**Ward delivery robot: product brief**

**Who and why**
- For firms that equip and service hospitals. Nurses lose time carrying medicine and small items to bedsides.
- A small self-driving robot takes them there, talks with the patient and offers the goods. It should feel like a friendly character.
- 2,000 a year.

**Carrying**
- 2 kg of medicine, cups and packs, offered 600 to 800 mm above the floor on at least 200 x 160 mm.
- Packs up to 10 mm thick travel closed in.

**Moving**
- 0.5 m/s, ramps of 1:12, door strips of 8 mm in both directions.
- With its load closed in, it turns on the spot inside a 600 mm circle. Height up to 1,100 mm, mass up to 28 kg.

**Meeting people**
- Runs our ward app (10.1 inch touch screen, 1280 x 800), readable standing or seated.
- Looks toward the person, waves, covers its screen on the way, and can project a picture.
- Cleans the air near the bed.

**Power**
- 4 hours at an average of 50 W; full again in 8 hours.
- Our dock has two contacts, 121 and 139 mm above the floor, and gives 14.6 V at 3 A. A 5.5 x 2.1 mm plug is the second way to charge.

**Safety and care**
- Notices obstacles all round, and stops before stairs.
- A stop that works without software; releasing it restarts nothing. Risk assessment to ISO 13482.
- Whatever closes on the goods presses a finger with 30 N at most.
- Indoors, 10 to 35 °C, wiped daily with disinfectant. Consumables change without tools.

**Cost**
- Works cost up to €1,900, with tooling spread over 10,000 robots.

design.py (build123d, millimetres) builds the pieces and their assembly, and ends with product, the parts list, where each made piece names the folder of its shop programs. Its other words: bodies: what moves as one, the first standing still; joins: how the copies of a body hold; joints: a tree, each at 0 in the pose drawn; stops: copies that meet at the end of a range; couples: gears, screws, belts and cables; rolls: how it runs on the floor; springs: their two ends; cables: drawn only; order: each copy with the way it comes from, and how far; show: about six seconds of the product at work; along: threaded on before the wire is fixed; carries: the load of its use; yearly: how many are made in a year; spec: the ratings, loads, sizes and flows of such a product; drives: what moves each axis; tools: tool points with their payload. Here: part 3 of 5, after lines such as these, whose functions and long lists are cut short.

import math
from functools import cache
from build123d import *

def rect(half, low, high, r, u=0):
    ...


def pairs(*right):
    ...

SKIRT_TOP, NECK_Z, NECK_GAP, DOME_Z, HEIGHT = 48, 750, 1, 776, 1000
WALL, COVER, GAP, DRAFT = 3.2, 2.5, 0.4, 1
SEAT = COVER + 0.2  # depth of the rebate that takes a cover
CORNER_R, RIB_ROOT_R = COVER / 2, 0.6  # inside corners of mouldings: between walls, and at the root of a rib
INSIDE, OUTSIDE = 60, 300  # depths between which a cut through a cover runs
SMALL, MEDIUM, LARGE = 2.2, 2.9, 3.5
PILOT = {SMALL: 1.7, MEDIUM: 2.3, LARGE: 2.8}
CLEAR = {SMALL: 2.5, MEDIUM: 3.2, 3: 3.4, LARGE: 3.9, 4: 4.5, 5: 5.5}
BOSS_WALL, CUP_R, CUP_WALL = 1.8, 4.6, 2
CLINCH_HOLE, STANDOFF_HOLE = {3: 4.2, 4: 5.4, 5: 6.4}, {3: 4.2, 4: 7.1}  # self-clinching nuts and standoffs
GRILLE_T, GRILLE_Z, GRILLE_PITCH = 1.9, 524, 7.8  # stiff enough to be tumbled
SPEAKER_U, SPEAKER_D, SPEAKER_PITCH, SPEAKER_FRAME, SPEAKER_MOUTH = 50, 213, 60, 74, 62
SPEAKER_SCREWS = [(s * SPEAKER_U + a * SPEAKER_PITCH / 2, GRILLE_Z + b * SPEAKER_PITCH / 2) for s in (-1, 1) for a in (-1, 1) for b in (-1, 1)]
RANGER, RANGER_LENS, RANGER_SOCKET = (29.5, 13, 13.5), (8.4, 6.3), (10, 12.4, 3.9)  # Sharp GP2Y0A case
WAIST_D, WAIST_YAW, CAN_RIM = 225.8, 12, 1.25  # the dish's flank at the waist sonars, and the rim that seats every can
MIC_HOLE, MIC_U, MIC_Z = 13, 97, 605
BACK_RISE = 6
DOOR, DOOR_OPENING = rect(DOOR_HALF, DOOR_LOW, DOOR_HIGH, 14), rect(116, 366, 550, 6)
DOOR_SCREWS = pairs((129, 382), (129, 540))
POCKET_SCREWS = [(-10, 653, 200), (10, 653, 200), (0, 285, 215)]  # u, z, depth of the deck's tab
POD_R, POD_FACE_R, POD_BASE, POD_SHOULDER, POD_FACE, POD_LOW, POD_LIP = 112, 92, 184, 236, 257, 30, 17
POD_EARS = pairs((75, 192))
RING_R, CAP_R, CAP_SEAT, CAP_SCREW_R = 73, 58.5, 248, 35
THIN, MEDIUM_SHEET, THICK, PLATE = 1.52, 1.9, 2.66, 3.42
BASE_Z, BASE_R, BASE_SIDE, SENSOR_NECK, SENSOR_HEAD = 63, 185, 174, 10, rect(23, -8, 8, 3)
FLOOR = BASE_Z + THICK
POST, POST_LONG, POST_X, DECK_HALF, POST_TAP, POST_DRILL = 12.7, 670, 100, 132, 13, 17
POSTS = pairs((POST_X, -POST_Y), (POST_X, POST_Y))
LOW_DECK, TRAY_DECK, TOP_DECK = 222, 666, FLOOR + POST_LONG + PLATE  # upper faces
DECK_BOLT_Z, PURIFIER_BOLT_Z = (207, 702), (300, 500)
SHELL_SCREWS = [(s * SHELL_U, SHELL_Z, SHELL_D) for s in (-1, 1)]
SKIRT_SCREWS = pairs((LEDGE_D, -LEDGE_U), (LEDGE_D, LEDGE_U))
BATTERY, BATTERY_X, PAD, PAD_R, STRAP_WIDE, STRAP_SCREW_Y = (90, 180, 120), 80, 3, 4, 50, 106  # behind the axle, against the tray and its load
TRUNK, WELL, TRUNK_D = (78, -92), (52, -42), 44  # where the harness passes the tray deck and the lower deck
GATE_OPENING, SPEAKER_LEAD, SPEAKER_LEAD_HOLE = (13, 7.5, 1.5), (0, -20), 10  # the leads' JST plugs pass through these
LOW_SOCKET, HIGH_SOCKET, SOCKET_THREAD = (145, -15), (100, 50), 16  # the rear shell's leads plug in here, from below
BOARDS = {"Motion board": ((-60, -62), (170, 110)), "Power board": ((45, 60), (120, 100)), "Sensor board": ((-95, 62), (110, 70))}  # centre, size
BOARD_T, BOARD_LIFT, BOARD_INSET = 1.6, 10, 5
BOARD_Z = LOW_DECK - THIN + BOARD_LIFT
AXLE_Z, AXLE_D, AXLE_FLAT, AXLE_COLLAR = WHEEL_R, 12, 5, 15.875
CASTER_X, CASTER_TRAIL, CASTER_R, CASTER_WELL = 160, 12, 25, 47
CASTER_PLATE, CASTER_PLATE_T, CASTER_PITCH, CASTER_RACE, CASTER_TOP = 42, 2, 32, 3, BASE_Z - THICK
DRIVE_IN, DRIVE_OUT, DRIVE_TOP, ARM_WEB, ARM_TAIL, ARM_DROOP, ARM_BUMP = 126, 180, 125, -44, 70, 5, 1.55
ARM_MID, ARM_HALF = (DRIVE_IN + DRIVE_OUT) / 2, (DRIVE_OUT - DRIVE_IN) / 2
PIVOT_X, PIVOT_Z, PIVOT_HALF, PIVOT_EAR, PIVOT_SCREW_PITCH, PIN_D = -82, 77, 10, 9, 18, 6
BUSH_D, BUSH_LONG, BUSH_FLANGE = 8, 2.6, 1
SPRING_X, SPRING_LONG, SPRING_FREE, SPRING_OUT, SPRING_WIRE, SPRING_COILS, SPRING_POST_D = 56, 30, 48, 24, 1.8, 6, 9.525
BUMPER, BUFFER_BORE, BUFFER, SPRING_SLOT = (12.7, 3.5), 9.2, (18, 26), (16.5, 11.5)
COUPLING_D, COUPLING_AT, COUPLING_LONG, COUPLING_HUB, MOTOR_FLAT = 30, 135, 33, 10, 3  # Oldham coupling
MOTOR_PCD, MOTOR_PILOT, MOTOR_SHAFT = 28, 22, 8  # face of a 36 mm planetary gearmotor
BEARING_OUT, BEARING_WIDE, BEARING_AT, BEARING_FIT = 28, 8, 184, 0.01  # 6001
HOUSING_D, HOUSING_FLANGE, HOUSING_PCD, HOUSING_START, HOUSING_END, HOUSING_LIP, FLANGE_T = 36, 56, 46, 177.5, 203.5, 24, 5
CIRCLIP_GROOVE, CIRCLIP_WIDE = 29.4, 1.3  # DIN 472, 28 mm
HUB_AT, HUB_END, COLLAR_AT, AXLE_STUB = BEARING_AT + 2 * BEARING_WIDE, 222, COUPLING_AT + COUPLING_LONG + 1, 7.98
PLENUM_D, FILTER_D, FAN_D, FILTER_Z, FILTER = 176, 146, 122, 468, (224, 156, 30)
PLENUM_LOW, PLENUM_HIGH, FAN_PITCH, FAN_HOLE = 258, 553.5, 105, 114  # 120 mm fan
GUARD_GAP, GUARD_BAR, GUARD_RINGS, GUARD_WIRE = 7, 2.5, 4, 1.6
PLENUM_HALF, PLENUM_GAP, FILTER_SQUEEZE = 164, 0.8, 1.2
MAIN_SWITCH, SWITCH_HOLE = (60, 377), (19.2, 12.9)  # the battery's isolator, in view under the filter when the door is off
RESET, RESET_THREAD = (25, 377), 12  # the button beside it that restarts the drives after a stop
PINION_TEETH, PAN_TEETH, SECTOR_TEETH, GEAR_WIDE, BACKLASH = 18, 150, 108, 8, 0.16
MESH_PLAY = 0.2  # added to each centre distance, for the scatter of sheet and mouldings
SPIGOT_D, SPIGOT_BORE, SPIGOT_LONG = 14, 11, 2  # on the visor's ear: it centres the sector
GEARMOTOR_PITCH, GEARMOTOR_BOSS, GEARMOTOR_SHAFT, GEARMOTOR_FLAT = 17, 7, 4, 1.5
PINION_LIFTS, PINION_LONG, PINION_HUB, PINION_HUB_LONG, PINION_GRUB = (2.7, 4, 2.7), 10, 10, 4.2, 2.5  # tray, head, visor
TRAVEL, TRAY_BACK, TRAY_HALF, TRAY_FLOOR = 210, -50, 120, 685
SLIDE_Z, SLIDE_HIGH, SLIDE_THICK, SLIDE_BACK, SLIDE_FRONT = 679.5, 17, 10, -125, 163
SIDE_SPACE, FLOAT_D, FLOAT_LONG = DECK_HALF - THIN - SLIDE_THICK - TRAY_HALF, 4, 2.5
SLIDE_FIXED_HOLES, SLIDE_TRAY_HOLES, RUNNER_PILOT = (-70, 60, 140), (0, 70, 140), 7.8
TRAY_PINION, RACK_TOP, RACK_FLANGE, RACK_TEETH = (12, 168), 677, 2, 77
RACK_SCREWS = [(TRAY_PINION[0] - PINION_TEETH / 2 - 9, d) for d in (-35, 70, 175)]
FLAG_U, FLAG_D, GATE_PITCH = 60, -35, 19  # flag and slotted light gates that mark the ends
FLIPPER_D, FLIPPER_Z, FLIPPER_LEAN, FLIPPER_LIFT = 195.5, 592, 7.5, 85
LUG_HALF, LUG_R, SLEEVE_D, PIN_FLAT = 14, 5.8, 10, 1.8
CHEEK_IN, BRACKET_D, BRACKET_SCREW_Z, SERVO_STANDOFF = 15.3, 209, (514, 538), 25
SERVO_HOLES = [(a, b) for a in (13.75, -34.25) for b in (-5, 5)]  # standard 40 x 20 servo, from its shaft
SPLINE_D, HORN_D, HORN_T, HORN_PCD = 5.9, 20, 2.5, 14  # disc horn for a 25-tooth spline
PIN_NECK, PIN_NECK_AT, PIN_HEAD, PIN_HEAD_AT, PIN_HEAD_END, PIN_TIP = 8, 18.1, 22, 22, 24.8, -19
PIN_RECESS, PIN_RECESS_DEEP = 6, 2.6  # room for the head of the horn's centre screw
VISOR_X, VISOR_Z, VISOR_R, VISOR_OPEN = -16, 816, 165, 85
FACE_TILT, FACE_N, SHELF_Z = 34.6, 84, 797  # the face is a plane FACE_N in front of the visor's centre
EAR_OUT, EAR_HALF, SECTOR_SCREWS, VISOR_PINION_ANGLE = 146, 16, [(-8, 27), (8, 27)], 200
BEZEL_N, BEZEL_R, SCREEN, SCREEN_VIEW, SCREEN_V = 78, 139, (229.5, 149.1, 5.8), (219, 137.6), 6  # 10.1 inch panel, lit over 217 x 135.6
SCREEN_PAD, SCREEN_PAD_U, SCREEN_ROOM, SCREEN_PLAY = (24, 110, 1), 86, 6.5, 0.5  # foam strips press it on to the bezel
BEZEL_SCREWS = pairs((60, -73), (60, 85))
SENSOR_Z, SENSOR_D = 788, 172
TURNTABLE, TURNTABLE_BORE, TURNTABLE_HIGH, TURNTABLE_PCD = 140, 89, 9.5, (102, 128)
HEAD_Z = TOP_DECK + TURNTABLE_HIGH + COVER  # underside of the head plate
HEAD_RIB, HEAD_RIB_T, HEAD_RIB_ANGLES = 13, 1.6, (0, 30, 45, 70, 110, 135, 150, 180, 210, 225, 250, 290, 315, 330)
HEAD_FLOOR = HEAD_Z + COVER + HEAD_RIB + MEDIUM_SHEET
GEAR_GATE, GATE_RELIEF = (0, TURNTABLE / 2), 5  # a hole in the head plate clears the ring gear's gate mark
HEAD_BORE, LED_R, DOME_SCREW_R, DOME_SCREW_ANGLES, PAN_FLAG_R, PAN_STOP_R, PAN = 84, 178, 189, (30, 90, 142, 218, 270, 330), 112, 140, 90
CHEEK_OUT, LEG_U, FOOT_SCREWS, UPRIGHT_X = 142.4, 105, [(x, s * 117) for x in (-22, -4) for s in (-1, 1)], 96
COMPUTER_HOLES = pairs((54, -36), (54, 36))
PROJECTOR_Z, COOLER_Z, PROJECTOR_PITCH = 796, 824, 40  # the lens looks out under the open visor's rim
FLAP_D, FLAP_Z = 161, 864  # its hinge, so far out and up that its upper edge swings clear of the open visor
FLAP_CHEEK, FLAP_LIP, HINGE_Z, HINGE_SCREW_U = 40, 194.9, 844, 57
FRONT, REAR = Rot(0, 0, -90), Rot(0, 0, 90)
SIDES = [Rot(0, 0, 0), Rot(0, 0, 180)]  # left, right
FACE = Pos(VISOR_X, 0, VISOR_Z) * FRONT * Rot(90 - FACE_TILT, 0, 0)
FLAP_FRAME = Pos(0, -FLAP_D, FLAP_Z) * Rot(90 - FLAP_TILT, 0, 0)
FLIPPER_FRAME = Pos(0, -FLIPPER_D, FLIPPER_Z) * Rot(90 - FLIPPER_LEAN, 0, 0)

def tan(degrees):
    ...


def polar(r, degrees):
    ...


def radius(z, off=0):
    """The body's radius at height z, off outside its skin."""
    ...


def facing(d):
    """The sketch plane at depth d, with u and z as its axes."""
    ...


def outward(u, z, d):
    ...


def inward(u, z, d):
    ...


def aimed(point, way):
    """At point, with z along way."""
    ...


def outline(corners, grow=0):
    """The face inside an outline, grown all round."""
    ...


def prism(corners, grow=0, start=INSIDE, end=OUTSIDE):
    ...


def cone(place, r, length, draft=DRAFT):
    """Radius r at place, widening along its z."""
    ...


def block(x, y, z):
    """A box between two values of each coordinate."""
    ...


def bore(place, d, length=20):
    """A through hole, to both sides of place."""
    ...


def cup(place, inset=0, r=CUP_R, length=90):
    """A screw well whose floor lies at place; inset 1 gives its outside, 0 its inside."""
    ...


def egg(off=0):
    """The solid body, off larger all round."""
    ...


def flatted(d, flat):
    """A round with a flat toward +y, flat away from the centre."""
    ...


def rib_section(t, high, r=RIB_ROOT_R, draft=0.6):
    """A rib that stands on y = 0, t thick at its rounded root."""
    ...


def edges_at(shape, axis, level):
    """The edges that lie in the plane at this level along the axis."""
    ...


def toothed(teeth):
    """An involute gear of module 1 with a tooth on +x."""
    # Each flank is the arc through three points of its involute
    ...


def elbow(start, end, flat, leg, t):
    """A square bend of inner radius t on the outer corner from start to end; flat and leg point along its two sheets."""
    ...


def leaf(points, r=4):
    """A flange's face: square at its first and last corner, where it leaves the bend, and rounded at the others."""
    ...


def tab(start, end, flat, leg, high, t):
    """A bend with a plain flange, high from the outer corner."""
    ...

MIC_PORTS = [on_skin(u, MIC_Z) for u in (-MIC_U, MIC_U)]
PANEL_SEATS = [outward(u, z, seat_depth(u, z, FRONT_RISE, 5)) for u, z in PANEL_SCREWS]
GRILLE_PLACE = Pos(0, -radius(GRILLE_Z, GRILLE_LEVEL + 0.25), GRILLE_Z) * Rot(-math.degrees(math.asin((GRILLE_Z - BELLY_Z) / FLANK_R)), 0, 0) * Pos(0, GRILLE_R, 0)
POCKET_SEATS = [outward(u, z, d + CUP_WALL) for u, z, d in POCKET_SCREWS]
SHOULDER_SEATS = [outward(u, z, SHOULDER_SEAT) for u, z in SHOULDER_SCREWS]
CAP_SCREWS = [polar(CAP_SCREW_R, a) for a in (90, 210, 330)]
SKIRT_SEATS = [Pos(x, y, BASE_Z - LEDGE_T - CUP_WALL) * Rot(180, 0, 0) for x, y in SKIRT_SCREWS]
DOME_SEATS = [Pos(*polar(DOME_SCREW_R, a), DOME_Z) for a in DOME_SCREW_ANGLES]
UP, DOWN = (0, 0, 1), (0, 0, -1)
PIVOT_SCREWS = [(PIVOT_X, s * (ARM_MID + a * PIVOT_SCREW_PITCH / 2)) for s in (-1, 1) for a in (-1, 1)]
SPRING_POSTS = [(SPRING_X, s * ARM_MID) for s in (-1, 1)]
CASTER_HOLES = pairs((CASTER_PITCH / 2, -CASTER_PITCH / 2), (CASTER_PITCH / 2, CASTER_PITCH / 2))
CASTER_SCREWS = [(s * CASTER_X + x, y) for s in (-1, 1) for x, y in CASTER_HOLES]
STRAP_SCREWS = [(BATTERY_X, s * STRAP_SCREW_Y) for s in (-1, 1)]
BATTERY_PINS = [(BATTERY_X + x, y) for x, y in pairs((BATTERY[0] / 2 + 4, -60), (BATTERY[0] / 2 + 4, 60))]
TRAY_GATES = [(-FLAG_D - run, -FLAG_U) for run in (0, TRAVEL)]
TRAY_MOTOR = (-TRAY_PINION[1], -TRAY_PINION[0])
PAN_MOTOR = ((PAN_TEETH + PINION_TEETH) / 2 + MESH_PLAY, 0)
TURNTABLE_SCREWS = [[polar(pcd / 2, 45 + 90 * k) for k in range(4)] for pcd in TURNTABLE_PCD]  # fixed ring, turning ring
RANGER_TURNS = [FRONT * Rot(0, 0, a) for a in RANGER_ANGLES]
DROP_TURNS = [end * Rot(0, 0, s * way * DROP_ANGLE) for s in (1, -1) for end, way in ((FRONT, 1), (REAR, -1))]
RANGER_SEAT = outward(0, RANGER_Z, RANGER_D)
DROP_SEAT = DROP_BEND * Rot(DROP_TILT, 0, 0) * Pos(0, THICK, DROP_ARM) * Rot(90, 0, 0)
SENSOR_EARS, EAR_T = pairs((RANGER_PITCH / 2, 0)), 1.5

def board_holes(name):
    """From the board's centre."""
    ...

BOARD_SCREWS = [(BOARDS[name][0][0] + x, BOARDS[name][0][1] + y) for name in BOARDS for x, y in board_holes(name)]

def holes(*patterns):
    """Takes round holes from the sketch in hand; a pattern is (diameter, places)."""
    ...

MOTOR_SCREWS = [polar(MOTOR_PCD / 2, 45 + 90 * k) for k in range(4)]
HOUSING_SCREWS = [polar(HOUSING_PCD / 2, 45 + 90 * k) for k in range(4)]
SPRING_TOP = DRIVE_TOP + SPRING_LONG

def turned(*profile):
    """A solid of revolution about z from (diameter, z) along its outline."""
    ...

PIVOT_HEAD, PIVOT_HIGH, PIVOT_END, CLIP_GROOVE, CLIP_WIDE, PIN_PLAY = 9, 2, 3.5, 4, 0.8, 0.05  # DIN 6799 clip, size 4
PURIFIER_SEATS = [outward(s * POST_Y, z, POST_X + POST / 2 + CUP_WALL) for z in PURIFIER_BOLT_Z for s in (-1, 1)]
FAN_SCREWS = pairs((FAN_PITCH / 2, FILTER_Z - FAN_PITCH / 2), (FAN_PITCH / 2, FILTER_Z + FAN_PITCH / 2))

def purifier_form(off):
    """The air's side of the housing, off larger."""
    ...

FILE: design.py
def make_filter_housing():
    fan_bosses = [cone(inward(u, z, FAN_D + 12), PILOT[LARGE] / 2 + BOSS_WALL, 10) for u, z in FAN_SCREWS]
    door_bosses = [cone(outward(u, z, PLENUM_D - 15), PILOT[LARGE] / 2 + BOSS_WALL, 13) for u, z in DOOR_SCREWS]
    with BuildPart() as housing:
        add([purifier_form(COVER), *door_bosses])
        add(purifier_form(0).cut(*fan_bosses), mode=Mode.SUBTRACT)
        # Two walls reach out to the shell and lead the air from the grille to the filter
        with BuildSketch(Plane.YZ):
            for z in (PLENUM_LOW, PLENUM_HIGH):
                add(Pos(-PLENUM_D, z) * Rot(0, 0, 90) * rib_section(2.8, 70, CORNER_R))
        extrude(amount=OUTSIDE, both=True)
        reach = BACK_RISE - WALL - PLENUM_GAP
        add(egg(reach) & block((-PLENUM_HALF, PLENUM_HALF), (-OUTSIDE, 0), (PLENUM_LOW - 4, PLENUM_HIGH + 3)), mode=Mode.INTERSECT)
        add(prism(DOOR, GAP + WALL + PLENUM_GAP) - egg(reach - SEAT), mode=Mode.SUBTRACT)
        with BuildSketch(facing(INSIDE)):
            with Locations((0, FILTER_Z)):
                # The fan's opening, guarded by rings and spokes for when the filter is out
                for k in range(GUARD_RINGS + 1):
                    r = FAN_HOLE / 2 - k * (GUARD_GAP + GUARD_BAR)
                    Circle(r)
                    Circle(r - GUARD_GAP, mode=Mode.SUBTRACT)
                for angle in (30, 90, 150):
                    Rectangle(FAN_HOLE + 2, GUARD_BAR, rotation=angle, mode=Mode.SUBTRACT)
            with Locations(MAIN_SWITCH):
                Rectangle(*SWITCH_HOLE)
            with Locations(RESET):
                Circle(RESET_THREAD / 2 + 0.1)
            with Locations(*FAN_SCREWS, *DOOR_SCREWS):
                Circle(PILOT[LARGE] / 2)
            with Locations(*[(seat.position.X, seat.position.Z) for seat in PURIFIER_SEATS]):
                Circle(CLEAR[4] / 2)
        extrude(amount=OUTSIDE, mode=Mode.SUBTRACT)
    return housing.part


SPEAKER_HOLES = pairs((SPEAKER_PITCH / 2, -SPEAKER_PITCH / 2), (SPEAKER_PITCH / 2, SPEAKER_PITCH / 2))
SPEAKER_DEEP = 42


def speaker_box_form(off):
    with BuildPart() as form:
        with BuildSketch(Plane.XY.offset(-SPEAKER_DEEP - off)):
            Circle(33 + off)
        extrude(amount=SPEAKER_DEEP + off, taper=-DRAFT)
        fillet(form.edges().sort_by(Axis.Z)[0], 5 + off)
    return form.part


def make_speaker_box():
    with BuildPart() as box:
        with BuildSketch():
            RectangleRounded(SPEAKER_FRAME, SPEAKER_FRAME, 7)
            holes((CLEAR[MEDIUM], SPEAKER_HOLES))
        extrude(amount=-COVER)
        add(speaker_box_form(0))
        add([speaker_box_form(-COVER), bore(Pos(*SPEAKER_LEAD, -SPEAKER_DEEP), SPEAKER_LEAD_HOLE)], mode=Mode.SUBTRACT)
    return box.part


# ---------------------------------------------------------------- Gears


def make_pinion():
    with BuildPart() as pinion:
        with BuildSketch():
            Circle(PINION_HUB / 2)
        extrude(amount=PINION_HUB_LONG)
        with BuildSketch(Plane.XY.offset(PINION_HUB_LONG)):
            add(toothed(PINION_TEETH))
        extrude(amount=PINION_LONG - PINION_HUB_LONG)
        with Locations((0, 0, PINION_LONG)):
            Hole(GEARMOTOR_SHAFT / 2)
        add(cone(aimed((0, 0, PINION_GRUB), (0, 1, 0)), 3 / 2, PINION_HUB, 0), mode=Mode.SUBTRACT)
    return pinion.part


def make_ring_gear():
    with BuildPart() as gear:
        with BuildSketch():
            add(toothed(PAN_TEETH))
            holes((TURNTABLE - 24, [(0, 0)]), (CLEAR[4], TURNTABLE_SCREWS[1]))
        extrude(amount=-GEAR_WIDE)
        add(cone(Pos(0, 0, -COVER) * Rot(180, 0, 0), TURNTABLE / 2 + 0.45, GEAR_WIDE), mode=Mode.SUBTRACT)
        # Eight ribs centre it on the turntable's rim
        add([cone(Pos(*polar(TURNTABLE / 2 + 1.5, 45 * k), -COVER) * Rot(180, 0, 0), 1.5, GEAR_WIDE - COVER - 1, -0.6) for k in range(8)])
    return gear.part


MESH = 90 + FACE_TILT - VISOR_PINION_ANGLE  # where the pinion stands, in the sector's own plane
VISOR_MOTOR = polar((SECTOR_TEETH + PINION_TEETH) / 2 + MESH_PLAY, MESH)


def make_visor_sector():
    r, start, end = SECTOR_TEETH / 2, MESH - 8.3, MESH + VISOR_OPEN + 6.7
    with BuildPart() as sector:
        with BuildSketch():
            add(Rot(0, 0, MESH) * toothed(SECTOR_TEETH))
            Polygon((0, 0), *[polar(2 * r, start + (end - start) * k / 3) for k in range(4)], align=None, mode=Mode.INTERSECT)
        extrude(amount=6)
        add(cone(Pos(0, 0, COVER), r - 4, 6), mode=Mode.SUBTRACT)
        with BuildSketch():
            Circle(13)
            add(outline(rect(13, 0, SECTOR_SCREWS[0][1] + 5, 4)))
        extrude(amount=COVER)
        add([cone(Pos(*p, 8) * Rot(180, 0, 0), PILOT[MEDIUM] / 2 + BOSS_WALL, 6) for p in SECTOR_SCREWS])
        add([bore(Pos(0, 0, 0), SPIGOT_D + 0.1)] + [bore(Pos(*p, 0), PILOT[MEDIUM]) for p in SECTOR_SCREWS], mode=Mode.SUBTRACT)
    return sector.part


RACK_PITCH_U = TRAY_PINION[0] - PINION_TEETH / 2 - MESH_PLAY
RACK_MESH = TRAY_PINION[1] - TRAVEL  # the gap in which a tooth of the pinion stands with the tray out


def make_rack():
    half, slope = (math.pi - BACKLASH) / 4, tan(20)
    centres = [RACK_MESH + (k - 3.5) * math.pi for k in range(RACK_TEETH)]
    first, last, root = centres[0] - math.pi / 2, centres[-1] + math.pi / 2, RACK_PITCH_U - 1.25
    teeth = [(RACK_PITCH_U + h, -(c + s * (half - h * slope))) for c in centres for s, h in ((-1, -1.25), (-1, 1), (1, 1), (1, -1.25))]
    with BuildPart() as rack:
        with BuildSketch(Plane.XY.offset(RACK_TOP)):
            Polygon((root - 2, -first), (root - 2, -last), (root, -last), *teeth[::-1], (root, -first), align=None)
        extrude(amount=-6)
        with BuildSketch(Plane.XY.offset(RACK_TOP)):
            with Locations((root - 1, -first)):
                Rectangle(12, last - first, align=(Align.MAX, Align.MAX))
            holes((CLEAR[MEDIUM], [(u, -d) for u, d in RACK_SCREWS]))
        extrude(amount=-RACK_FLANGE)
    return rack.part


# ---------------------------------------------------------------- Flipper drive


def make_flipper_bracket():
    t, out = THIN, CHEEK_IN + THIN
    low, high, edge, pin = BRACKET_SCREW_Z[0] - 8, BRACKET_SCREW_Z[1] + 8, 2 * THIN - BRACKET_D, (-FLIPPER_D, FLIPPER_Z)
    cheek = leaf([(edge, high), (edge + 0.5, FLIPPER_Z + 19.5), (pin[0] + 11, FLIPPER_Z + 19.5), (pin[0] + 11, high), (edge + 12, low), (edge, low)])
    with BuildPart() as bracket:
        with BuildSketch(facing(BRACKET_D - t)):
            with Locations((0, (low + high) / 2)):
                Rectangle(2 * (out - 2 * t), high - low)
            holes((CLEAR[MEDIUM], [(0, z) for z in BRACKET_SCREW_Z]))
        extrude(amount=t)
        for s in (-1, 1):
            add(elbow((s * out, -BRACKET_D, low), (s * out, -BRACKET_D, high), (-s, 0, 0), (0, 1, 0), t))
            with BuildSketch(Plane.YZ.offset(s * CHEEK_IN)):
                add(cheek)
                holes((BUSH_D, [pin]), (STANDOFF_HOLE[3], [(pin[0] + b, pin[1] + a) for a, b in SERVO_HOLES if s > 0]))
            extrude(amount=s * t)
    return bracket.part


PIN_FLAT_END, HORN_SCREWS = LUG_HALF + 0.3, pairs((HORN_PCD / 2, 0))

def make_flipper_pin():
    d, floor = PIN_D - PIN_PLAY, PIN_HEAD_END - PIN_RECESS_DEEP
    with BuildPart() as pin:
        add(turned((0, PIN_TIP), (d - 1, PIN_TIP), (d, PIN_TIP + 0.5), (d, PIN_NECK_AT), (PIN_NECK, PIN_NECK_AT), (PIN_NECK, PIN_HEAD_AT), (PIN_HEAD, PIN_HEAD_AT),
                   (PIN_HEAD, PIN_HEAD_END), (PIN_RECESS, PIN_HEAD_END), (PIN_RECESS, floor), (0, floor)))
        add(block((-5, 5), (PIN_FLAT, 5), (PIN_TIP - 1, PIN_FLAT_END)), mode=Mode.SUBTRACT)
        add([bore(Pos(*p, PIN_HEAD_END), CLEAR[3], 8) for p in HORN_SCREWS], mode=Mode.SUBTRACT)
    return pin.part


CONTACT_HEAD, CONTACT_HIGH, CONTACT_LONG, CONTACT_NECK = 7, 3, 11, 1.5


def make_dock_contact():
    with BuildPart() as contact:
        add(turned((0, CONTACT_HIGH), (CONTACT_HEAD, CONTACT_HIGH), (CONTACT_HEAD, 0), (3, 0), (3, -CONTACT_NECK), (4, -CONTACT_NECK), (4, -CONTACT_LONG), (0, -CONTACT_LONG)))
        chamfer([contact.faces().sort_by(Axis.Z)[k].edge() for k in (0, -1)], 0.5)
    return contact.part


# ---------------------------------------------------------------- Inside the head

PILLAR_SEATS = [seat * Pos(0, 0, -2 - CUP_WALL) * Rot(180, 0, 0) for seat in DOME_SEATS]
SENSOR_SCREWS = [(y, SENSOR_Z - 2) for y in (-26, 26)]
PROJECTOR_SCREWS = [(s * PROJECTOR_PITCH / 2, z) for z in (PROJECTOR_Z, COOLER_Z) for s in (-1, 1)]
VISOR_MOTOR_PLACE = FACE * Plane.YZ.offset(CHEEK_OUT - MEDIUM_SHEET).location * Pos(*VISOR_MOTOR) * Rot(0, 0, MESH)


def make_head_plate():
    top = HEAD_Z + COVER
    with BuildPart() as plate:
        with BuildSketch(Plane.XY.offset(HEAD_Z)):
            Circle(radius(top) - 2.3)
        extrude(amount=COVER)
        # Ribs carry the dome's weight from the rim in to the turntable; the head frame is screwed down on them
        hub, lean = TURNTABLE_PCD[1] / 2, HEAD_RIB * tan(0.6)
        section = [(-HEAD_RIB_T / 2, 0), (HEAD_RIB_T / 2, 0), (HEAD_RIB_T / 2 - lean, HEAD_RIB), (lean - HEAD_RIB_T / 2, HEAD_RIB)]
        rib = Solid.extrude(Face(Wire.make_polygon([(hub, y, top + z) for y, z in section])), (LED_R - 1 - hub, 0, 0))
        add([Rot(0, 0, a) * rib for a in HEAD_RIB_ANGLES] + [turned(*[(2 * (hub + y), top + z) for y, z in section])])
        add([cone(Pos(*p, top), 4.4, HEAD_RIB, -0.6) for p in TURNTABLE_SCREWS[1]])
        # The wall that carries the light strip, and the pillars under the dome's bosses
        add(turned((2 * LED_R - 4.4, top), (2 * LED_R, top), (2 * LED_R - 0.3, top + 14), (2 * LED_R - 4, top + 14)))
        add([cup(seat, 1, length=DOME_Z - 2 - top) for seat in PILLAR_SEATS])
        fillet(edges_at(plate, Axis.Z, top).sort_by(SortBy.LENGTH)[:-1], RIB_ROOT_R)
        add([cup(seat) for seat in PILLAR_SEATS] + [bore(seat, CLEAR[LARGE]) for seat in PILLAR_SEATS], mode=Mode.SUBTRACT)
        add([cone(Pos(*p, HEAD_Z), CLEAR[4] / 2, COVER + HEAD_RIB, 0.6) for p in TURNTABLE_SCREWS[1]], mode=Mode.SUBTRACT)
        add([bore(Pos(0, 0, top), HEAD_BORE), bore(Pos(*GEAR_GATE, top), GATE_RELIEF)], mode=Mode.SUBTRACT)
        # Underneath: the flag for the light gate, and the rib that meets the stop pins
        with BuildSketch(Plane.XY.offset(HEAD_Z)):
            with Locations((-PAN_FLAG_R, 0)):
                Rectangle(1.8, 8)
            with Locations((-PAN_STOP_R, 0)):
                Rectangle(14, 4)
        extrude(amount=-7.5, taper=DRAFT)
    return plate.part


def make_head_frame():
    t, low = MEDIUM_SHEET, HEAD_FLOOR - MEDIUM_SHEET
    start, end, motor = VISOR_X - 18, 62, VISOR_MOTOR_PLACE.position
    cheek = leaf([(start, low + 2 * t), (start, VISOR_Z + 14), (VISOR_X + 12, VISOR_Z + 14), (VISOR_X + 22, VISOR_Z - 3), (end, VISOR_Z - 3), (end, low + 2 * t)], 6)
    motor_screws = [(VISOR_MOTOR_PLACE * Pos(0, s * GEARMOTOR_PITCH / 2)).position for s in (-1, 1)]
    with BuildPart() as frame:
        with BuildSketch(Plane.XY.offset(low)):
            add(outline(rect(60, -129, 129, 6, 2)))
            with Locations((start, 0)):
                Rectangle(end - start, 2 * (CHEEK_OUT - 2 * t), align=(Align.MIN, Align.CENTER))
            with Locations((2 * t - SENSOR_D, 0)):
                Rectangle(SENSOR_D + UPRIGHT_X - 4 * t, 68, align=(Align.MIN, Align.CENTER))
            holes((HEAD_BORE - 8, [(0, 0)]), (CLEAR[4], TURNTABLE_SCREWS[1]), (CLINCH_HOLE[4], FOOT_SCREWS))
        extrude(amount=t)
        for s in (-1, 1):
            add(elbow((start, s * CHEEK_OUT, low), (end, s * CHEEK_OUT, low), (0, -s, 0), UP, t))
            with BuildSketch(facing(s * CHEEK_OUT)):
                add(cheek)
                holes((CLINCH_HOLE[5], [(VISOR_X, VISOR_Z)]))
                if s > 0:
                    holes((GEARMOTOR_BOSS + 0.1, [(motor.X, motor.Z)]), (CLEAR[3], [(p.X, p.Z) for p in motor_screws]))
            extrude(amount=-s * t)
        add(tab((-SENSOR_D, -34, low), (-SENSOR_D, 34, low), (1, 0, 0), UP, SENSOR_Z + 4 - low, t))
        add(tab((UPRIGHT_X, -34, low), (UPRIGHT_X, 34, low), (-1, 0, 0), UP, COOLER_Z + 9 - low, t))
        add([bore(aimed((x, y, z), (1, 0, 0)), CLEAR[3], 6) for x, screws in ((-SENSOR_D, SENSOR_SCREWS), (UPRIGHT_X, PROJECTOR_SCREWS)) for y, z in screws], mode=Mode.SUBTRACT)
    return frame.part


SCREEN_BACK = BEZEL_N - SCREEN_ROOM


def make_screen_pad():
    with BuildPart() as pad:
        with BuildSketch():
            RectangleRounded(*SCREEN_PAD[:2], PAD_R)
        extrude(amount=SCREEN_PAD[2])
    return pad.part


def make_screen_bracket():
    """In the face's frame: a plate behind the screen, on two legs with feet."""
    t, to_face = MEDIUM_SHEET, FACE.inverse()
    low, high, toe, heel = -55, 45, -48, 5

    def beside(x, z):
        point = (to_face * Pos(x, 0, z)).position
        return point.Y, point.Z

    knee, edge = HEAD_FLOOR + 2 * t, SCREEN_BACK - 2 * t
    leg = [(low, edge), (low, edge - 8), beside(toe, knee + 8), beside(toe, knee), beside(heel, knee), beside(heel, knee + 42), (high, edge - 8), (high, edge)]
    with BuildPart() as bracket:
        with BuildSketch(Plane.XY.offset(SCREEN_BACK - t)):
            add(outline(rect(LEG_U - 2 * t, BEZEL_SCREWS[0][1] - 6, BEZEL_SCREWS[2][1] + 6, 8)))
            add(outline(rect(25, -62, -48, 6)), mode=Mode.SUBTRACT)
            holes((CLEAR[MEDIUM], BEZEL_SCREWS), (STANDOFF_HOLE[3], COMPUTER_HOLES))
        extrude(amount=t)
        for s in (-1, 1):
            add(elbow((s * LEG_U, low, SCREEN_BACK), (s * LEG_U, high, SCREEN_BACK), (-s, 0, 0), DOWN, t))
            with BuildSketch(Plane.YZ.offset(s * LEG_U)):
                Polygon(*leg, align=None)
            extrude(amount=-s * t, dir=(1, 0, 0))
            y = s * (LEG_U - t)
            add([to_face * part for part in tab((toe, y, HEAD_FLOOR), (heel, y, HEAD_FLOOR), UP, (0, s, 0), 22, t)])
        add([bore(to_face * Pos(x, y, HEAD_FLOOR), CLEAR[4], 8) for x, y in FOOT_SCREWS], mode=Mode.SUBTRACT)
    return bracket.part


def make_hinge_bracket():
    t = THIN
    with BuildPart() as bracket:
        add(tab((0, -5, -t), (0, 5, -t), (1, 0, 0), UP, FLAP_Z - HINGE_Z + t + 5, t))
        with BuildSketch(Plane.XY.offset(-t)):
            add(leaf([(2 * t, -5), (HINGE_SCREW_U - FLAP_CHEEK + 5, -5), (HINGE_SCREW_U - FLAP_CHEEK + 5, 5), (2 * t, 5)], 3))
            holes((CLEAR[MEDIUM], [(HINGE_SCREW_U - FLAP_CHEEK, 0)]))
        extrude(amount=t)
        add(bore(aimed((0, 0, FLAP_Z - HINGE_Z), (1, 0, 0)), MEDIUM + 0.2), mode=Mode.SUBTRACT)
    return bracket.part


def bare_board(name):
    with BuildPart() as board:
        with BuildSketch():
            RectangleRounded(*BOARDS[name][1], 3)
            holes((3.2, board_holes(name)))
        extrude(amount=BOARD_T)
    return board.part


def make_motion_board():
    return bare_board("Motion board")


def make_power_board():
    return bare_board("Power board")


def make_sensor_board():
    return bare_board("Sensor board")


# ---------------------------------------------------------------- Bought parts

PAN_HEADS = {SMALL: (4.2, 1.83), MEDIUM: (5.5, 2.41), 3: (5.6, 2.4), LARGE: (6.6, 2.9), 4: (8, 3.1)}  # ISO 7045 and ISO 7049


@cache
def pan_screw(d, length):
    head, high = PAN_HEADS[d]
    tip = [(d, 0.8 * d - length), (0.2 * d, -length)] if d in PILOT else [(d, 0.12 * d - length), (0.77 * d, -length)]
    with BuildPart() as screw:
        add(turned((0, high), (0.62 * head, high), (head, 0.5 * high), (head, 0), (d, 0), *tip, (0, -length)))
        with BuildSketch(Plane.XY.offset(high)):
            Rectangle(0.5 * head, 0.13 * head)
            Rectangle(0.13 * head, 0.5 * head)
        extrude(amount=-0.55 * high, mode=Mode.SUBTRACT)
    return screw.part


def hexagon(across, low, high):
    return Solid.extrude(Face(Wire.make_polygon([(*polar(across / math.sqrt(3), 60 * k), low) for k in range(6)])), (0, 0, high - low))


@cache
def cap_screw(d, length):
    head, key = {3: (5.5, 2.5), 4: (7, 3), 5: (8.5, 4)}[d]  # ISO 4762
    return turned((0, d), (0.9 * head, d), (head, 0.9 * d), (head, 0), (d, 0), (d, 0.12 * d - length), (0.77 * d, -length), (0, -length)) - hexagon(key, 0.45 * d, d)


def grub_screw(d, length):
    return turned((0, 0), (d, 0), (d, 0.12 * d - length), (0.77 * d, -length), (0, -length)) - hexagon(d / 2, -0.39 * length, 0)


def nut(d, across, high):
    return hexagon(across, 0, high) - bore(Pos(), d)


def lock_nut(d, across, high, ring):
    return nut(d, across, high) + turned((d, high), (0.94 * across, high), (0.8 * across, high + ring), (d, high + ring))


def washer(hole, out, t):
    return turned((hole, 0), (out, 0), (out, t), (hole, t))


@cache
def clinch_nut(d):
    out, high = {3: (6.3, 1.5), 4: (7.9, 2), 5: (8.7, 2)}[d]
    return turned((d, -0.9), (CLINCH_HOLE[d], -0.9), (CLINCH_HOLE[d], 0), (out, 0), (out, high), (d, high))


def standoff(d, length):
    return washer(d, STANDOFF_HOLE[d], length)


def e_clip():
    return washer(CLIP_GROOVE, 9, 0.7) - block((0, 5), (-1.65, 1.65), (0, 1))


def circlip():
    return washer(24.6, CIRCLIP_GROOVE, 1.2) - block((0, 20), (-2, 2), (0, 2))


def bush():
    return turned((PIN_D + 0.02, -BUSH_FLANGE), (12, -BUSH_FLANGE), (12, 0), (BUSH_D, 0), (BUSH_D, BUSH_LONG), (PIN_D + 0.02, BUSH_LONG))


def grommet(hole, t, lip=2):
    """For a hole in a sheet t thick that lies on z = 0; the upper lip is pushed through."""
    return turned((hole - 6, -2), (hole + 4, -2), (hole + 4, 0), (hole, 0), (hole, t), (hole + 2 * lip, t), (hole + 2 * lip, t + lip), (hole - 6, t + lip))


def shoulder_screw(thread, long, d, shoulder, head, high):
    top = shoulder + high
    return turned((0, top), (head, top), (head, shoulder), (d - 0.03, shoulder), (d - 0.03, 0), (thread, 0), (thread, -long), (0, -long)) - hexagon(d / 2, top - 0.65 * high, top)


def coupling():
    """Two slit hubs with their clamp screws, and the sliding disc between them."""
    end, r = COUPLING_LONG, COUPLING_D / 2
    body = turned((0, 0), (2 * r, 0), (2 * r, COUPLING_HUB), (2 * r - 1, COUPLING_HUB), (2 * r - 1, end - COUPLING_HUB), (2 * r, end - COUPLING_HUB), (2 * r, end), (0, end))
    slits = [block((0, r), (-0.5, 0.5), (z, z + COUPLING_HUB)) for z in (0, end - COUPLING_HUB)]
    sockets = [Pos(9, 5, z) * Rot(-90, 0, 0) * (cone(Pos(), 3.6, r, 0) + hexagon(3, -2, 0)) for z in (COUPLING_HUB / 2, end - COUPLING_HUB / 2)]
    return body.cut(Solid.extrude(flatted(MOTOR_SHAFT, MOTOR_FLAT), (0, 0, end)), *slits, *sockets)


def shell_socket():
    """z points down from the deck's underside."""
    return turned((0, 8), (SOCKET_THREAD, 8), (SOCKET_THREAD, 2), (19, 2), (19, 0), (SOCKET_THREAD, 0), (SOCKET_THREAD, -7), (13, -7), (13, -10), (0, -10))


def shell_plug():
    return turned((0, 8), (SOCKET_THREAD, 8), (SOCKET_THREAD, 3), (19, 3), (19, 14), (15, 14), (15, 36), (0, 36))


def wheel_motor():
    """Gearbox, motor and encoder cap behind the face at z = 0."""
    body = turned((0, -112), (33, -112), (33, -98), (35.8, -98), (35.8, -42), (36, -42), (36, 0), (MOTOR_PILOT, 0), (MOTOR_PILOT, 2), (8.1, 2), (8.1, -10), (0, -10))
    return body.cut(*[bore(Pos(*p), 3, 16) for p in MOTOR_SCREWS])


def motor_shaft(d, length, flat):
    return cone(Pos(0, 0, -3 * d / 2 + 2), d / 2 - 0.005, length + 3 * d / 2 - 2, 0) - block((-d, d), (flat, d), (3.5, length))


def gearmotor():
    body = turned((0, -62), (22, -62), (22, -53), (24.4, -53), (24.4, -22), (25, -22), (25, 0), (GEARMOTOR_BOSS, 0), (GEARMOTOR_BOSS, 2.5), (4.1, 2.5), (4.1, -4), (0, -4))
    return body.cut(*[bore(Pos(0, s * GEARMOTOR_PITCH / 2), 3, 11) for s in (-1, 1)])


def servo():
    """Its ears' upper face is z = 0, and x runs along it."""
    case = block((-30.5, 10), (-10, 10), (-29.5, 7.5)).fuse(block((-37.5, 17), (-9.5, 9.5), (-2.5, 0)), cone(Pos(), 6.5, 10.5, 0))
    return case.cut(*[bore(Pos(*p), 3.6, 5) for p in SERVO_HOLES], cone(Pos(0, 0, 4), 3, 10, 0))


def servo_spline():
    # The 25 teeth of spline and horn aren't drawn
    return cone(Pos(0, 0, 4), SPLINE_D / 2, 10.5, 0) - bore(Pos(0, 0, 14.5), 3, 14)


def servo_horn():
    """Its face is z = 0, and the servo lies toward +z."""
    disc = turned((3.2, 0), (HORN_D, 0), (HORN_D, HORN_T), (9, HORN_T), (9, 4.6), (SPLINE_D, 4.6), (SPLINE_D, 1), (3.2, 1))
    return disc.cut(*[bore(Pos(*p), 3) for p in HORN_SCREWS])


def caster_stem():
    """The top plate with its ball race and king pin."""
    under = CASTER_TOP - CASTER_PLATE_T
    plate = Solid.extrude(outline(rect(CASTER_PLATE / 2, -CASTER_PLATE / 2, CASTER_PLATE / 2, 4)), (0, 0, CASTER_PLATE_T)).cut(*[bore(Pos(*p), CLEAR[5]) for p in CASTER_HOLES])
    return Pos(0, 0, under) * plate + turned((0, 30), (8, 30), (8, under - CASTER_RACE), (24, under - CASTER_RACE), (24, under), (0, under))


def caster_fork():
    hub = bore(outward(CASTER_TRAIL, CASTER_R, 0), 45, 17) + cone(Pos(0, 0, 20), 8.4, CASTER_TOP - CASTER_PLATE_T - CASTER_RACE - 20, 0)
    return hub - bore(outward(CASTER_TRAIL, CASTER_R, 0), 6.1, 30) - cone(Pos(0, 0, 30), 4.05, 40, 0)


def caster_wheels():
    half = [(6, 9.5), (2 * CASTER_R - 3, 9.5), (2 * CASTER_R, 11), (2 * CASTER_R, 25), (2 * CASTER_R - 6, 28.5), (0, 28.5)]
    return turned(*[(d, -z) for d, z in half[::-1]], *half)


def slide_rail():
    """The fixed channel of a slide: x runs forward from the robot's axis, and z from the deck's flange toward the tray."""
    rail = block((SLIDE_BACK, SLIDE_FRONT), (-SLIDE_HIGH / 2, SLIDE_HIGH / 2), (0, SLIDE_THICK - 1.5)) - block((SLIDE_BACK + 2, OUTSIDE), (-5.55, 5.55), (2.5, 20))
    return rail.cut(*[bore(Pos(d, 0), 3) for d in SLIDE_FIXED_HOLES])


def slide_runner():
    runner = block((SLIDE_BACK + 2, SLIDE_FRONT), (-5.5, 5.5), (3.5, SLIDE_THICK)) - block((-OUTSIDE, OUTSIDE), (-4.3, 4.3), (0, SLIDE_THICK - 1.2))
    return runner.cut(*[bore(Pos(d, 0), CLEAR[MEDIUM], 30) for d in SLIDE_TRAY_HOLES])


def turntable_ring(turning):
    middle = (TURNTABLE + TURNTABLE_BORE) / 2
    ring = Pos(0, 0, 1) * washer(middle + 0.1, TURNTABLE, TURNTABLE_HIGH - 1) if turning else washer(TURNTABLE_BORE, middle - 0.1, TURNTABLE_HIGH - 1)
    return ring.cut(*[bore(Pos(*p), 4, 30) for p in TURNTABLE_SCREWS[turning]])


def light_gate():
    body = block((-3.2, 3.2), (-12.5, 12.5), (0, 2.5)) + block((-3.2, 3.2), (-6.3, 6.3), (0, 10.5)) - block((-4, 4), (-1.8, 1.8), (3, 11))
    return body.cut(*[bore(Pos(0, s * GATE_PITCH / 2), 3.2) for s in (-1, 1)])


def can(hole, length):
    """A sensor in its round sleeve, whose rim lies on the skin at z = 0, with a lead-in and its plug behind."""
    d, rim = hole - 0.1, hole + 2 * CAN_RIM
    return turned((0, 0.1), (d - 3, 0.1), (d - 3, 0.8), (rim - 0.8, 0.8), (rim, 0.4), (rim, 0), (d, 0), (d, 4.8 - length), (d - 1.6, 4 - length), (d - 5, 4 - length), (d - 5, -length), (0, -length))


def microphone():
    """With its sound port sunk in the sleeve's face."""
    return can(MIC_HOLE, 10) - cone(Pos(0, 0, -1), 3.5, 2, 0)


def ranger():
    """The case of the rangers and drop sensors, lying on z = 0 with its socket toward +y, so that the lead leaves over the tab's edge."""
    (wide, high, deep), (lens_high, lens_deep), (socket_wide, socket_top, socket_z) = RANGER, RANGER_LENS, RANGER_SOCKET
    across = (-wide / 2, wide / 2)
    body = block(across, (-high / 2, high / 2), (0, deep - lens_deep)).fuse(
        block(across, (-lens_high / 2, lens_high / 2), (0, deep)), block((-22.25, 22.25), (-3.75, 3.75), (0, EAR_T)),
        block((-socket_wide / 2, socket_wide / 2), (0, socket_top), (EAR_T, 2 * socket_z - EAR_T)))
    return body.cut(*[bore(Pos(*p), 3.2) for p in SENSOR_EARS])


def speaker():
    frame = Solid.extrude(outline(rect(SPEAKER_FRAME / 2, -SPEAKER_FRAME / 2, SPEAKER_FRAME / 2, 7)), (0, 0, -2))
    basket = turned((0, -2), (60, -2), (36, -16), (36, -18), (44, -18), (44, -30), (0, -30))
    return (frame + basket).cut(turned((0, 0), (58, 0), (20, -11), (0, -8)), *[bore(Pos(*p), 3.4) for p in SPEAKER_HOLES])


def fan():
    frame = Solid.extrude(outline(rect(60, -60, 60, 6)), (0, 0, 25)).cut(bore(Pos(), FAN_HOLE + 2, 60), *[bore(Pos(u, z - FILTER_Z), 4.3, 60) for u, z in FAN_SCREWS])
    return frame.fuse(cone(Pos(0, 0, 20), 20, 5, 0), block((-59, 59), (-2, 2), (22, 25)), block((-2, 2), (-59, 59), (22, 25)))


def impeller():
    blades = [Rot(0, 0, 360 * k / 7) * Pos(0, 0, 11) * Rot(30, 0, 0) * block((14, 54), (-14, 14), (-0.6, 0.6)) for k in range(7)]
    return cone(Pos(0, 0, 2), 20, 18, 0).fuse(*blades)


def fan_guard():
    eyes = [(u, z - FILTER_Z) for u, z in FAN_SCREWS]
    spokes = [Rot(0, 0, 45 + 90 * k) * block((10, math.hypot(*eyes[0]) - 3), (-1, 1), (0, GUARD_WIRE)) for k in range(4)]
    rings = [washer(d, d + 2 * GUARD_WIRE, GUARD_WIRE) for d in range(18, 120, 16)]
    return rings[0].fuse(*rings[1:], *spokes, *[Pos(*p) * washer(4.3, 8, GUARD_WIRE) for p in eyes])


def air_filter():
    length, high, deep = FILTER
    pleats = [block((x - 3, x + 3), (8 - high / 2, high / 2 - 8), (deep - 6, deep)) for x in range(-100, 101, 10)]
    return Solid.extrude(outline(rect(length / 2, -high / 2, high / 2, 3), FILTER_SQUEEZE), (0, 0, deep)).cut(*pleats)


def battery():
    """Its leads leave from a block on top, under the lower deck's well."""
    (length, width, high), x, y = BATTERY, WELL[0] - BATTERY_X, WELL[1]
    return Solid.extrude(outline(rect(length / 2, -width / 2, width / 2, 6)), (0, 0, high)) + block((x - 15, x - 2), (y - 6, y + 11), (high, high + 4))


def stop_button():
    return turned((0, 9), (25, 9), (28, 7.5), (28, 0), (22, 0), (22, -14), (19, -14), (19, -36), (0, -36))


def reset_button():
    return turned((0, 4), (9, 4), (9, 2), (15, 2), (17, 1.2), (17, 0), (RESET_THREAD, 0), (RESET_THREAD, -9), (10, -9), (10, -18), (0, -18))


def rocker_switch():
    paddle = Solid.extrude(Face(Wire.make_polygon([(-8.3, -5, 2), (8.3, -5, 2), (8.3, -5, 5), (-8.3, -5, 3)])), (0, 10, 0))
    return block((-9.5, 9.5), (-6.35, 6.35), (-11, 0)).fuse(block((-10.5, 10.5), (-7.5, 7.5), (0, 2)), paddle, *[block((x - 0.4, x + 0.4), (-2.4, 2.4), (-17, -11)) for x in (-3.5, 3.5)])


def jack():
    return turned((5.7, 2), (10, 2), (10, 0), (8, 0), (8, -8), (6.5, -8), (6.5, -13), (0, -13), (0, 0), (2, 0), (2, -7), (5.7, -7))


def computer():
    board = block((-60, 60), (-42, 42), (0, 1.6)).cut(*[bore(Pos(*p), 3.2) for p in COMPUTER_HOLES])
    fins = [block((x - 1, x + 1), (-18, 18), (1.6, 12)) for x in range(-18, 19, 6)]
    return board.fuse(block((-20, 20), (-18, 18), (1.6, 4)), *fins, block((-45, 45), (33, 41), (1.6, 8)))


def tapped_box(half, high, deep, screws):
    return block((-half, half), (-high / 2, high / 2), (0, deep)).cut(*[bore(Pos(x, y), 3, 14) for x, y in screws])


def projector():
    return tapped_box(34, 24, 42, pairs((PROJECTOR_PITCH / 2, 0))) + cone(Pos(0, 0, 42), 8, 6, 0)


def cooler():
    fins = [block((x - 1, x + 1), (-17, 11), (10, 50)) for x in range(-20, 21, 4)]
    return tapped_box(25, 32, 42, pairs((PROJECTOR_PITCH / 2, 0))).cut(*fins)


def face_sensors():
    """Camera, light sensors, microphones and infrared receiver on one strip."""
    eyes = [cone(Pos(u, 0, 8), r, deep, 0) for u, r, deep in ((0, 5, 13), (-16, 3, 12.4), (16, 3, 12.4), (-34, 5, 9.5), (34, 5, 9.5))]
    strip = block((-62, 40), (-7, 5.5), (0, 8)).fuse(*eyes, block((-61, -41), (-4, 4), (8, 11)))
    crosses = [Pos(u, 0, 17.5) * Rot(0, 0, a) * block((-3, 3), (-0.5, 0.5), (-1.5, 0)) for u in (-34, 34) for a in (-45, 45)]  # slots in the microphones' caps
    return strip.cut(*crosses, *[bore(Pos(y, z - SENSOR_Z), 3, 14) for y, z in SENSOR_SCREWS])


def light_strip():
    lamps = [Rot(0, 0, 9 * k + 4.5) * block((LED_R + 0.5, LED_R + 2.4), (-2.5, 2.5), (2.5, 7.5)) for k in range(40)]
    return washer(2 * LED_R + 0.04, 2 * LED_R + 2, 10).fuse(*lamps)


# ---------------------------------------------------------------- Where each copy stands. A screw's z points the way it comes from.

FLIP = Rot(180, 0, 0)
AXLE = outward(0, AXLE_Z, 0)
TRAY = Pos(-TRAVEL, 0, 0) * FRONT
PIN = Pos(0, -FLIPPER_D, FLIPPER_Z) * Rot(-FLIPPER_LEAN, 0, 0) * Plane(origin=(0, 0, 0), x_dir=(0, 1, 0), z_dir=(1, 0, 0)).location
SERVO = Plane(origin=(CHEEK_IN + SERVO_STANDOFF, -FLIPPER_D, FLIPPER_Z), x_dir=UP, z_dir=(-1, 0, 0)).location
GEARMOTORS = [Pos(*TRAY_MOTOR, TRAY_DECK - THIN), Pos(*PAN_MOTOR, TOP_DECK - PLATE), VISOR_MOTOR_PLACE]  # tray, head, visor
PINION_TURNS = [Rot(0, 0, 90), Rot(0, 0, 180 / PINION_TEETH), Rot(0, 0, 180 / PINION_TEETH)]
CASTERS = [turn * Pos(CASTER_X, 0, 0) for turn in SIDES[::-1]]  # front, rear
SLIDES = [Plane(origin=(0, s * (DECK_HALF - THIN - space), SLIDE_Z), x_dir=(-1, 0, 0), z_dir=(0, -s, 0)).location for s, space in ((-1, 0), (1, SIDE_SPACE))]
GATES = [Pos(*p, TRAY_DECK) for p in TRAY_GATES] + [Pos(-PAN_FLAG_R, 0, TOP_DECK) * Rot(0, 0, 90)]
EARS = [FACE * aimed((0, 0, 0), (s, 0, 0)) for s in (1, -1)]  # left, right
FLAP_PINS = [REAR * FLAP_FRAME * aimed((s * (FLAP_CHEEK + THIN), 0, 0), (s, 0, 0)) for s in (-1, 1)]
FAN = REAR * inward(0, FILTER_Z, FAN_D)
RANGERS, DROP_SENSORS = [turn * RANGER_SEAT for turn in RANGER_TURNS], [turn * DROP_SEAT for turn in DROP_TURNS]
SOCKETS = [Pos(*p, z - THIN) * FLIP for p, z in ((LOW_SOCKET, LOW_DECK), (HIGH_SOCKET, TRAY_DECK))]
HORN = PIN * Pos(0, 0, PIN_HEAD_END)


def both_sides(*places):
    return [turn * place for turn in SIDES for place in places]


def abreast(x, *places):
    """On both sides, and moved to x."""
    return [Pos(x, 0, 0) * place for place in both_sides(*places)]


def level(points, z, turn=Rot()):
    return [Pos(x, y, z) * turn for x, y in points]


def under(seats, turn):
    """The screws that come from inside into the cups at seats."""
    return [turn * seat * Pos(0, 0, -CUP_WALL) * FLIP for seat in seats]


PLACES = {
    # Frame
    "Base plate": [Pos()], "Lower deck": [Pos()], "Tray deck": [Pos()], "Top deck": [Pos()], "Skirt": [Pos()],
    "Post": level(POSTS, FLOOR),
    "Post screw": level(POSTS, BASE_Z, FLIP) + level(POSTS, TOP_DECK),
    "Base nut": level(SKIRT_SCREWS, FLOOR) + level(STRAP_SCREWS, BASE_Z, FLIP),
    "Skirt screw": SKIRT_SEATS,
    "Lower deck nut": both_sides(*[inward(s * POST_X, DECK_BOLT_Z[0], DECK_HALF - THIN) for s in (-1, 1)], *[inward(u, z, POD_BASE - THIN) for u, z in POD_EARS],
                                 inward(*POCKET_SCREWS[2]) * Pos(0, 0, THIN)),
    "Tray deck nut": both_sides(*[inward(s * POST_X, DECK_BOLT_Z[1], DECK_HALF - THIN) for s in (-1, 1)], *[inward(u, z, d - THIN) for u, z, d in POCKET_SCREWS[:2]]),
    "Deck screw": [turn * outward(s * POST_X, z, DECK_HALF + POST) for z in DECK_BOLT_Z for turn in SIDES for s in (-1, 1)],
    "Trunk grommet": [Pos(*WELL, LOW_DECK - THIN), Pos(*TRUNK, TRAY_DECK - THIN)],
    "Shell socket": SOCKETS, "Shell plug": SOCKETS, "Shell socket nut": [s * Pos(0, 0, -THIN) * FLIP for s in SOCKETS],
    "Ranger": RANGERS, "Ranger screw": [seat * Pos(*p, EAR_T) for seat in RANGERS for p in SENSOR_EARS],
    "Drop sensor": DROP_SENSORS, "Drop sensor screw": [seat * Pos(*p, EAR_T) for seat in DROP_SENSORS for p in SENSOR_EARS],
    "Caster stem": CASTERS, "Caster fork": CASTERS,
    "Caster wheels": [c * outward(CASTER_TRAIL, CASTER_R, 0) for c in CASTERS],
    "Spine": [Pos()], "Caster screw": level(CASTER_SCREWS, FLOOR), "Caster nut": level(CASTER_SCREWS, CASTER_TOP - CASTER_PLATE_T, FLIP),
    "Battery": [Pos(BATTERY_X, 0, FLOOR)], "Battery strap": [Pos(BATTERY_X, 0, FLOOR)],
    "Battery pad": [Pos(BATTERY_X, 0, FLOOR + BATTERY[2])],
    "Battery pin": level(BATTERY_PINS, BASE_Z),
    "Strap screw": level(STRAP_SCREWS, FLOOR + MEDIUM_SHEET),
    **{name: [Pos(*centre, BOARD_Z)] for name, (centre, _) in BOARDS.items()},
    "Board standoff": level(BOARD_SCREWS, LOW_DECK - THIN),
    "Board screw": level(BOARD_SCREWS, BOARD_Z + BOARD_T),
    # Arms
    "Swing arm": [Pos()], "Right swing arm": [Pos()],
    "Arm bush": abreast(PIVOT_X, inward(0, PIVOT_Z, DRIVE_IN + THICK), outward(0, PIVOT_Z, DRIVE_OUT - THICK)),
    "Arm bumper": abreast(SPRING_X, Pos(0, -DRIVE_IN - THICK / 2, FLOOR) * FLIP), "Arm buffer": level(SPRING_POSTS, SPRING_TOP - BUFFER[1]),
    "Pivot bracket": abreast(PIVOT_X, Pos(0, -ARM_MID, FLOOR)),
    "Pivot screw": level(PIVOT_SCREWS, BASE_Z, FLIP), "Pivot nut": level(PIVOT_SCREWS, FLOOR + THICK),
    "Pivot pin": abreast(PIVOT_X, outward(0, PIVOT_Z, DRIVE_OUT + 0.2)), "Pivot clip": abreast(PIVOT_X, inward(0, PIVOT_Z, DRIVE_IN - 0.25)),
    "Spring post": level(SPRING_POSTS, FLOOR), "Wheel spring": level(SPRING_POSTS, DRIVE_TOP), "Spring washer": level(SPRING_POSTS, SPRING_TOP),

    "Spring screw": level(SPRING_POSTS, BASE_Z, FLIP) + level(SPRING_POSTS, SPRING_TOP + 1.5),
    # Drives
    "Wheel motor": both_sides(AXLE * Pos(0, 0, DRIVE_IN)), "Wheel motor shaft": both_sides(AXLE * Pos(0, 0, DRIVE_IN)),
    "Wheel motor screw": both_sides(*[AXLE * Pos(*p, DRIVE_IN + THICK) for p in MOTOR_SCREWS]),
    "Coupling": both_sides(AXLE * Pos(0, 0, COUPLING_AT)),
    "Bearing housing": both_sides(AXLE), "Axle": both_sides(AXLE), "Wheel hub": both_sides(AXLE), "Tyre": both_sides(AXLE),
    "Housing screw": both_sides(*[AXLE * Pos(*p, DRIVE_OUT + FLANGE_T) for p in HOUSING_SCREWS]),
    "Housing nut": both_sides(*[AXLE * Pos(*p, DRIVE_OUT - THICK) * FLIP for p in HOUSING_SCREWS]),
    "Bearing outer ring": both_sides(*[AXLE * Pos(0, 0, BEARING_AT + k * BEARING_WIDE) for k in (0, 1)]),
    "Bearing inner ring": both_sides(*[AXLE * Pos(0, 0, BEARING_AT + k * BEARING_WIDE) for k in (0, 1)]),
    "Circlip": both_sides(AXLE * Pos(0, 0, HUB_AT + 0.05)),
    "Wheel washer": both_sides(AXLE * Pos(0, 0, HUB_END)), "Wheel screw": both_sides(AXLE * Pos(0, 0, HUB_END + 1.5)),
    # Purifier
    "Filter housing": [REAR], "Fan": [FAN], "Fan impeller": [FAN], "Fan guard": [FAN * Pos(0, 0, 25)],
    "Main switch": [REAR * outward(*MAIN_SWITCH, PLENUM_D)],
    "Reset button": [REAR * outward(*RESET, PLENUM_D)], "Reset nut": [REAR * inward(*RESET, PLENUM_D - COVER)],
    "Air filter": [REAR * outward(0, FILTER_Z, FILTER_D)],
    "Fan screw": [REAR * inward(u, z, FAN_D - 25 - GUARD_WIRE) for u, z in FAN_SCREWS],
    "Purifier screw": [REAR * seat for seat in PURIFIER_SEATS],
    # Gearmotors
    "Gearmotor": GEARMOTORS,
    "Gearmotor shaft": [m * turn for m, turn in zip(GEARMOTORS, PINION_TURNS)],
    "Pinion": [m * turn * Pos(0, 0, lift) for m, turn, lift in zip(GEARMOTORS, PINION_TURNS, PINION_LIFTS)],
    "Pinion set screw": [m * turn * aimed((0, GEARMOTOR_FLAT + 3, lift + PINION_GRUB), (0, 1, 0)) for m, turn, lift in zip(GEARMOTORS, PINION_TURNS, PINION_LIFTS)],
    "Gearmotor screw": [m * Pos(0, s * GEARMOTOR_PITCH / 2, t) for m, t in zip(GEARMOTORS[::2], (THIN, MEDIUM_SHEET)) for s in (-1, 1)],
    "Pan motor screw": [GEARMOTORS[1] * Pos(0, s * GEARMOTOR_PITCH / 2, PLATE) for s in (-1, 1)],
    "Light gate": GATES,
    "Gate screw": [g * Pos(0, s * GATE_PITCH / 2, 2.5) for g in GATES for s in (-1, 1)],
    "Gate nut": [g * Pos(0, s * GATE_PITCH / 2, -t) * FLIP for g, t in zip(GATES, (THIN, THIN, PLATE)) for s in (-1, 1)],
    # Tray
    "Tray": [TRAY], "Rack": [TRAY],
    "Rack screw": [TRAY * Pos(u, -d, RACK_TOP - RACK_FLANGE) * FLIP for u, d in RACK_SCREWS],
    "Slide rail": SLIDES, "Slide runner": [s * Pos(TRAVEL, 0, 0) for s in SLIDES],
    "Rail screw": [SLIDES[0] * Pos(d, 0, -THIN) * FLIP for d in SLIDE_FIXED_HOLES], "Float screw": [SLIDES[1] * Pos(d, 0, 0) * FLIP for d in SLIDE_FIXED_HOLES],
    "Runner screw": [s * Pos(TRAVEL + d, 0, SLIDE_THICK - 1.2) * FLIP for s in SLIDES for d in SLIDE_TRAY_HOLES],
    # Sides
    "Side pocket": SIDES, "Shoulder plate": SIDES, "Flipper bracket": SIDES,
    "Pocket screw": both_sides(*POCKET_SEATS),
    "Shoulder screw": both_sides(*[seat * Pos(0, 0, CUP_WALL) for seat in SHOULDER_SEATS]),
    "Bracket screw": both_sides(*[inward(0, z, BRACKET_D - THIN) for z in BRACKET_SCREW_Z]),
    "Flipper": both_sides(FLIPPER_FRAME), "Flipper back": both_sides(FLIPPER_FRAME), "Flipper pin": both_sides(PIN),
    "Servo horn": both_sides(HORN), "Horn centre screw": both_sides(HORN * FLIP),
    "Horn screw": both_sides(*[PIN * Pos(*p, PIN_HEAD_AT) * FLIP for p in HORN_SCREWS]),
    "Flipper bush": both_sides(*[aimed((s * CHEEK_IN, -FLIPPER_D, FLIPPER_Z), (s, 0, 0)) for s in (-1, 1)]),
    "Servo": both_sides(SERVO), "Servo spline": both_sides(SERVO),
    "Servo standoff": both_sides(*[SERVO * Pos(*p, SERVO_STANDOFF) * FLIP for p in SERVO_HOLES]),
    "Servo screw": both_sides(*[SERVO * Pos(*p, -2.5) * FLIP for p in SERVO_HOLES]),
    "Wheel pod": both_sides(AXLE), "Pod ring": both_sides(AXLE), "Pod cap": both_sides(AXLE),
    "Cap screw": both_sides(*[AXLE * Pos(*p, CAP_SEAT - COVER) * FLIP for p in CAP_SCREWS]),
    "Pod screw": both_sides(*[outward(u, z, POD_BASE + COVER) for u, z in POD_EARS]),
    # Front
    "Front shell": [FRONT], "Belly panel": [FRONT], "Trim band": [FRONT], "Low window": [FRONT], "Speaker grille": [FRONT * GRILLE_PLACE],
    "Panel screw": under(PANEL_SEATS, FRONT),
    "Front shell screw": [FRONT * inward(u, z, d - THIN) for u, z, d in SHELL_SCREWS],
    "Speaker": [FRONT * outward(u, z, SPEAKER_D) for u, z in pairs((SPEAKER_U, GRILLE_Z))],
    "Speaker box": [FRONT * outward(u, z, SPEAKER_D - 2) for u, z in pairs((SPEAKER_U, GRILLE_Z))],
    "Speaker grommet": [FRONT * outward(u, z, SPEAKER_D - 2) * Pos(*SPEAKER_LEAD, -SPEAKER_DEEP) for u, z in pairs((SPEAKER_U, GRILLE_Z))],
    "Speaker screw": [FRONT * inward(u, z, SPEAKER_D - 2 - COVER) for u, z in SPEAKER_SCREWS],
    "Microphone": [FRONT * p for p in MIC_PORTS],
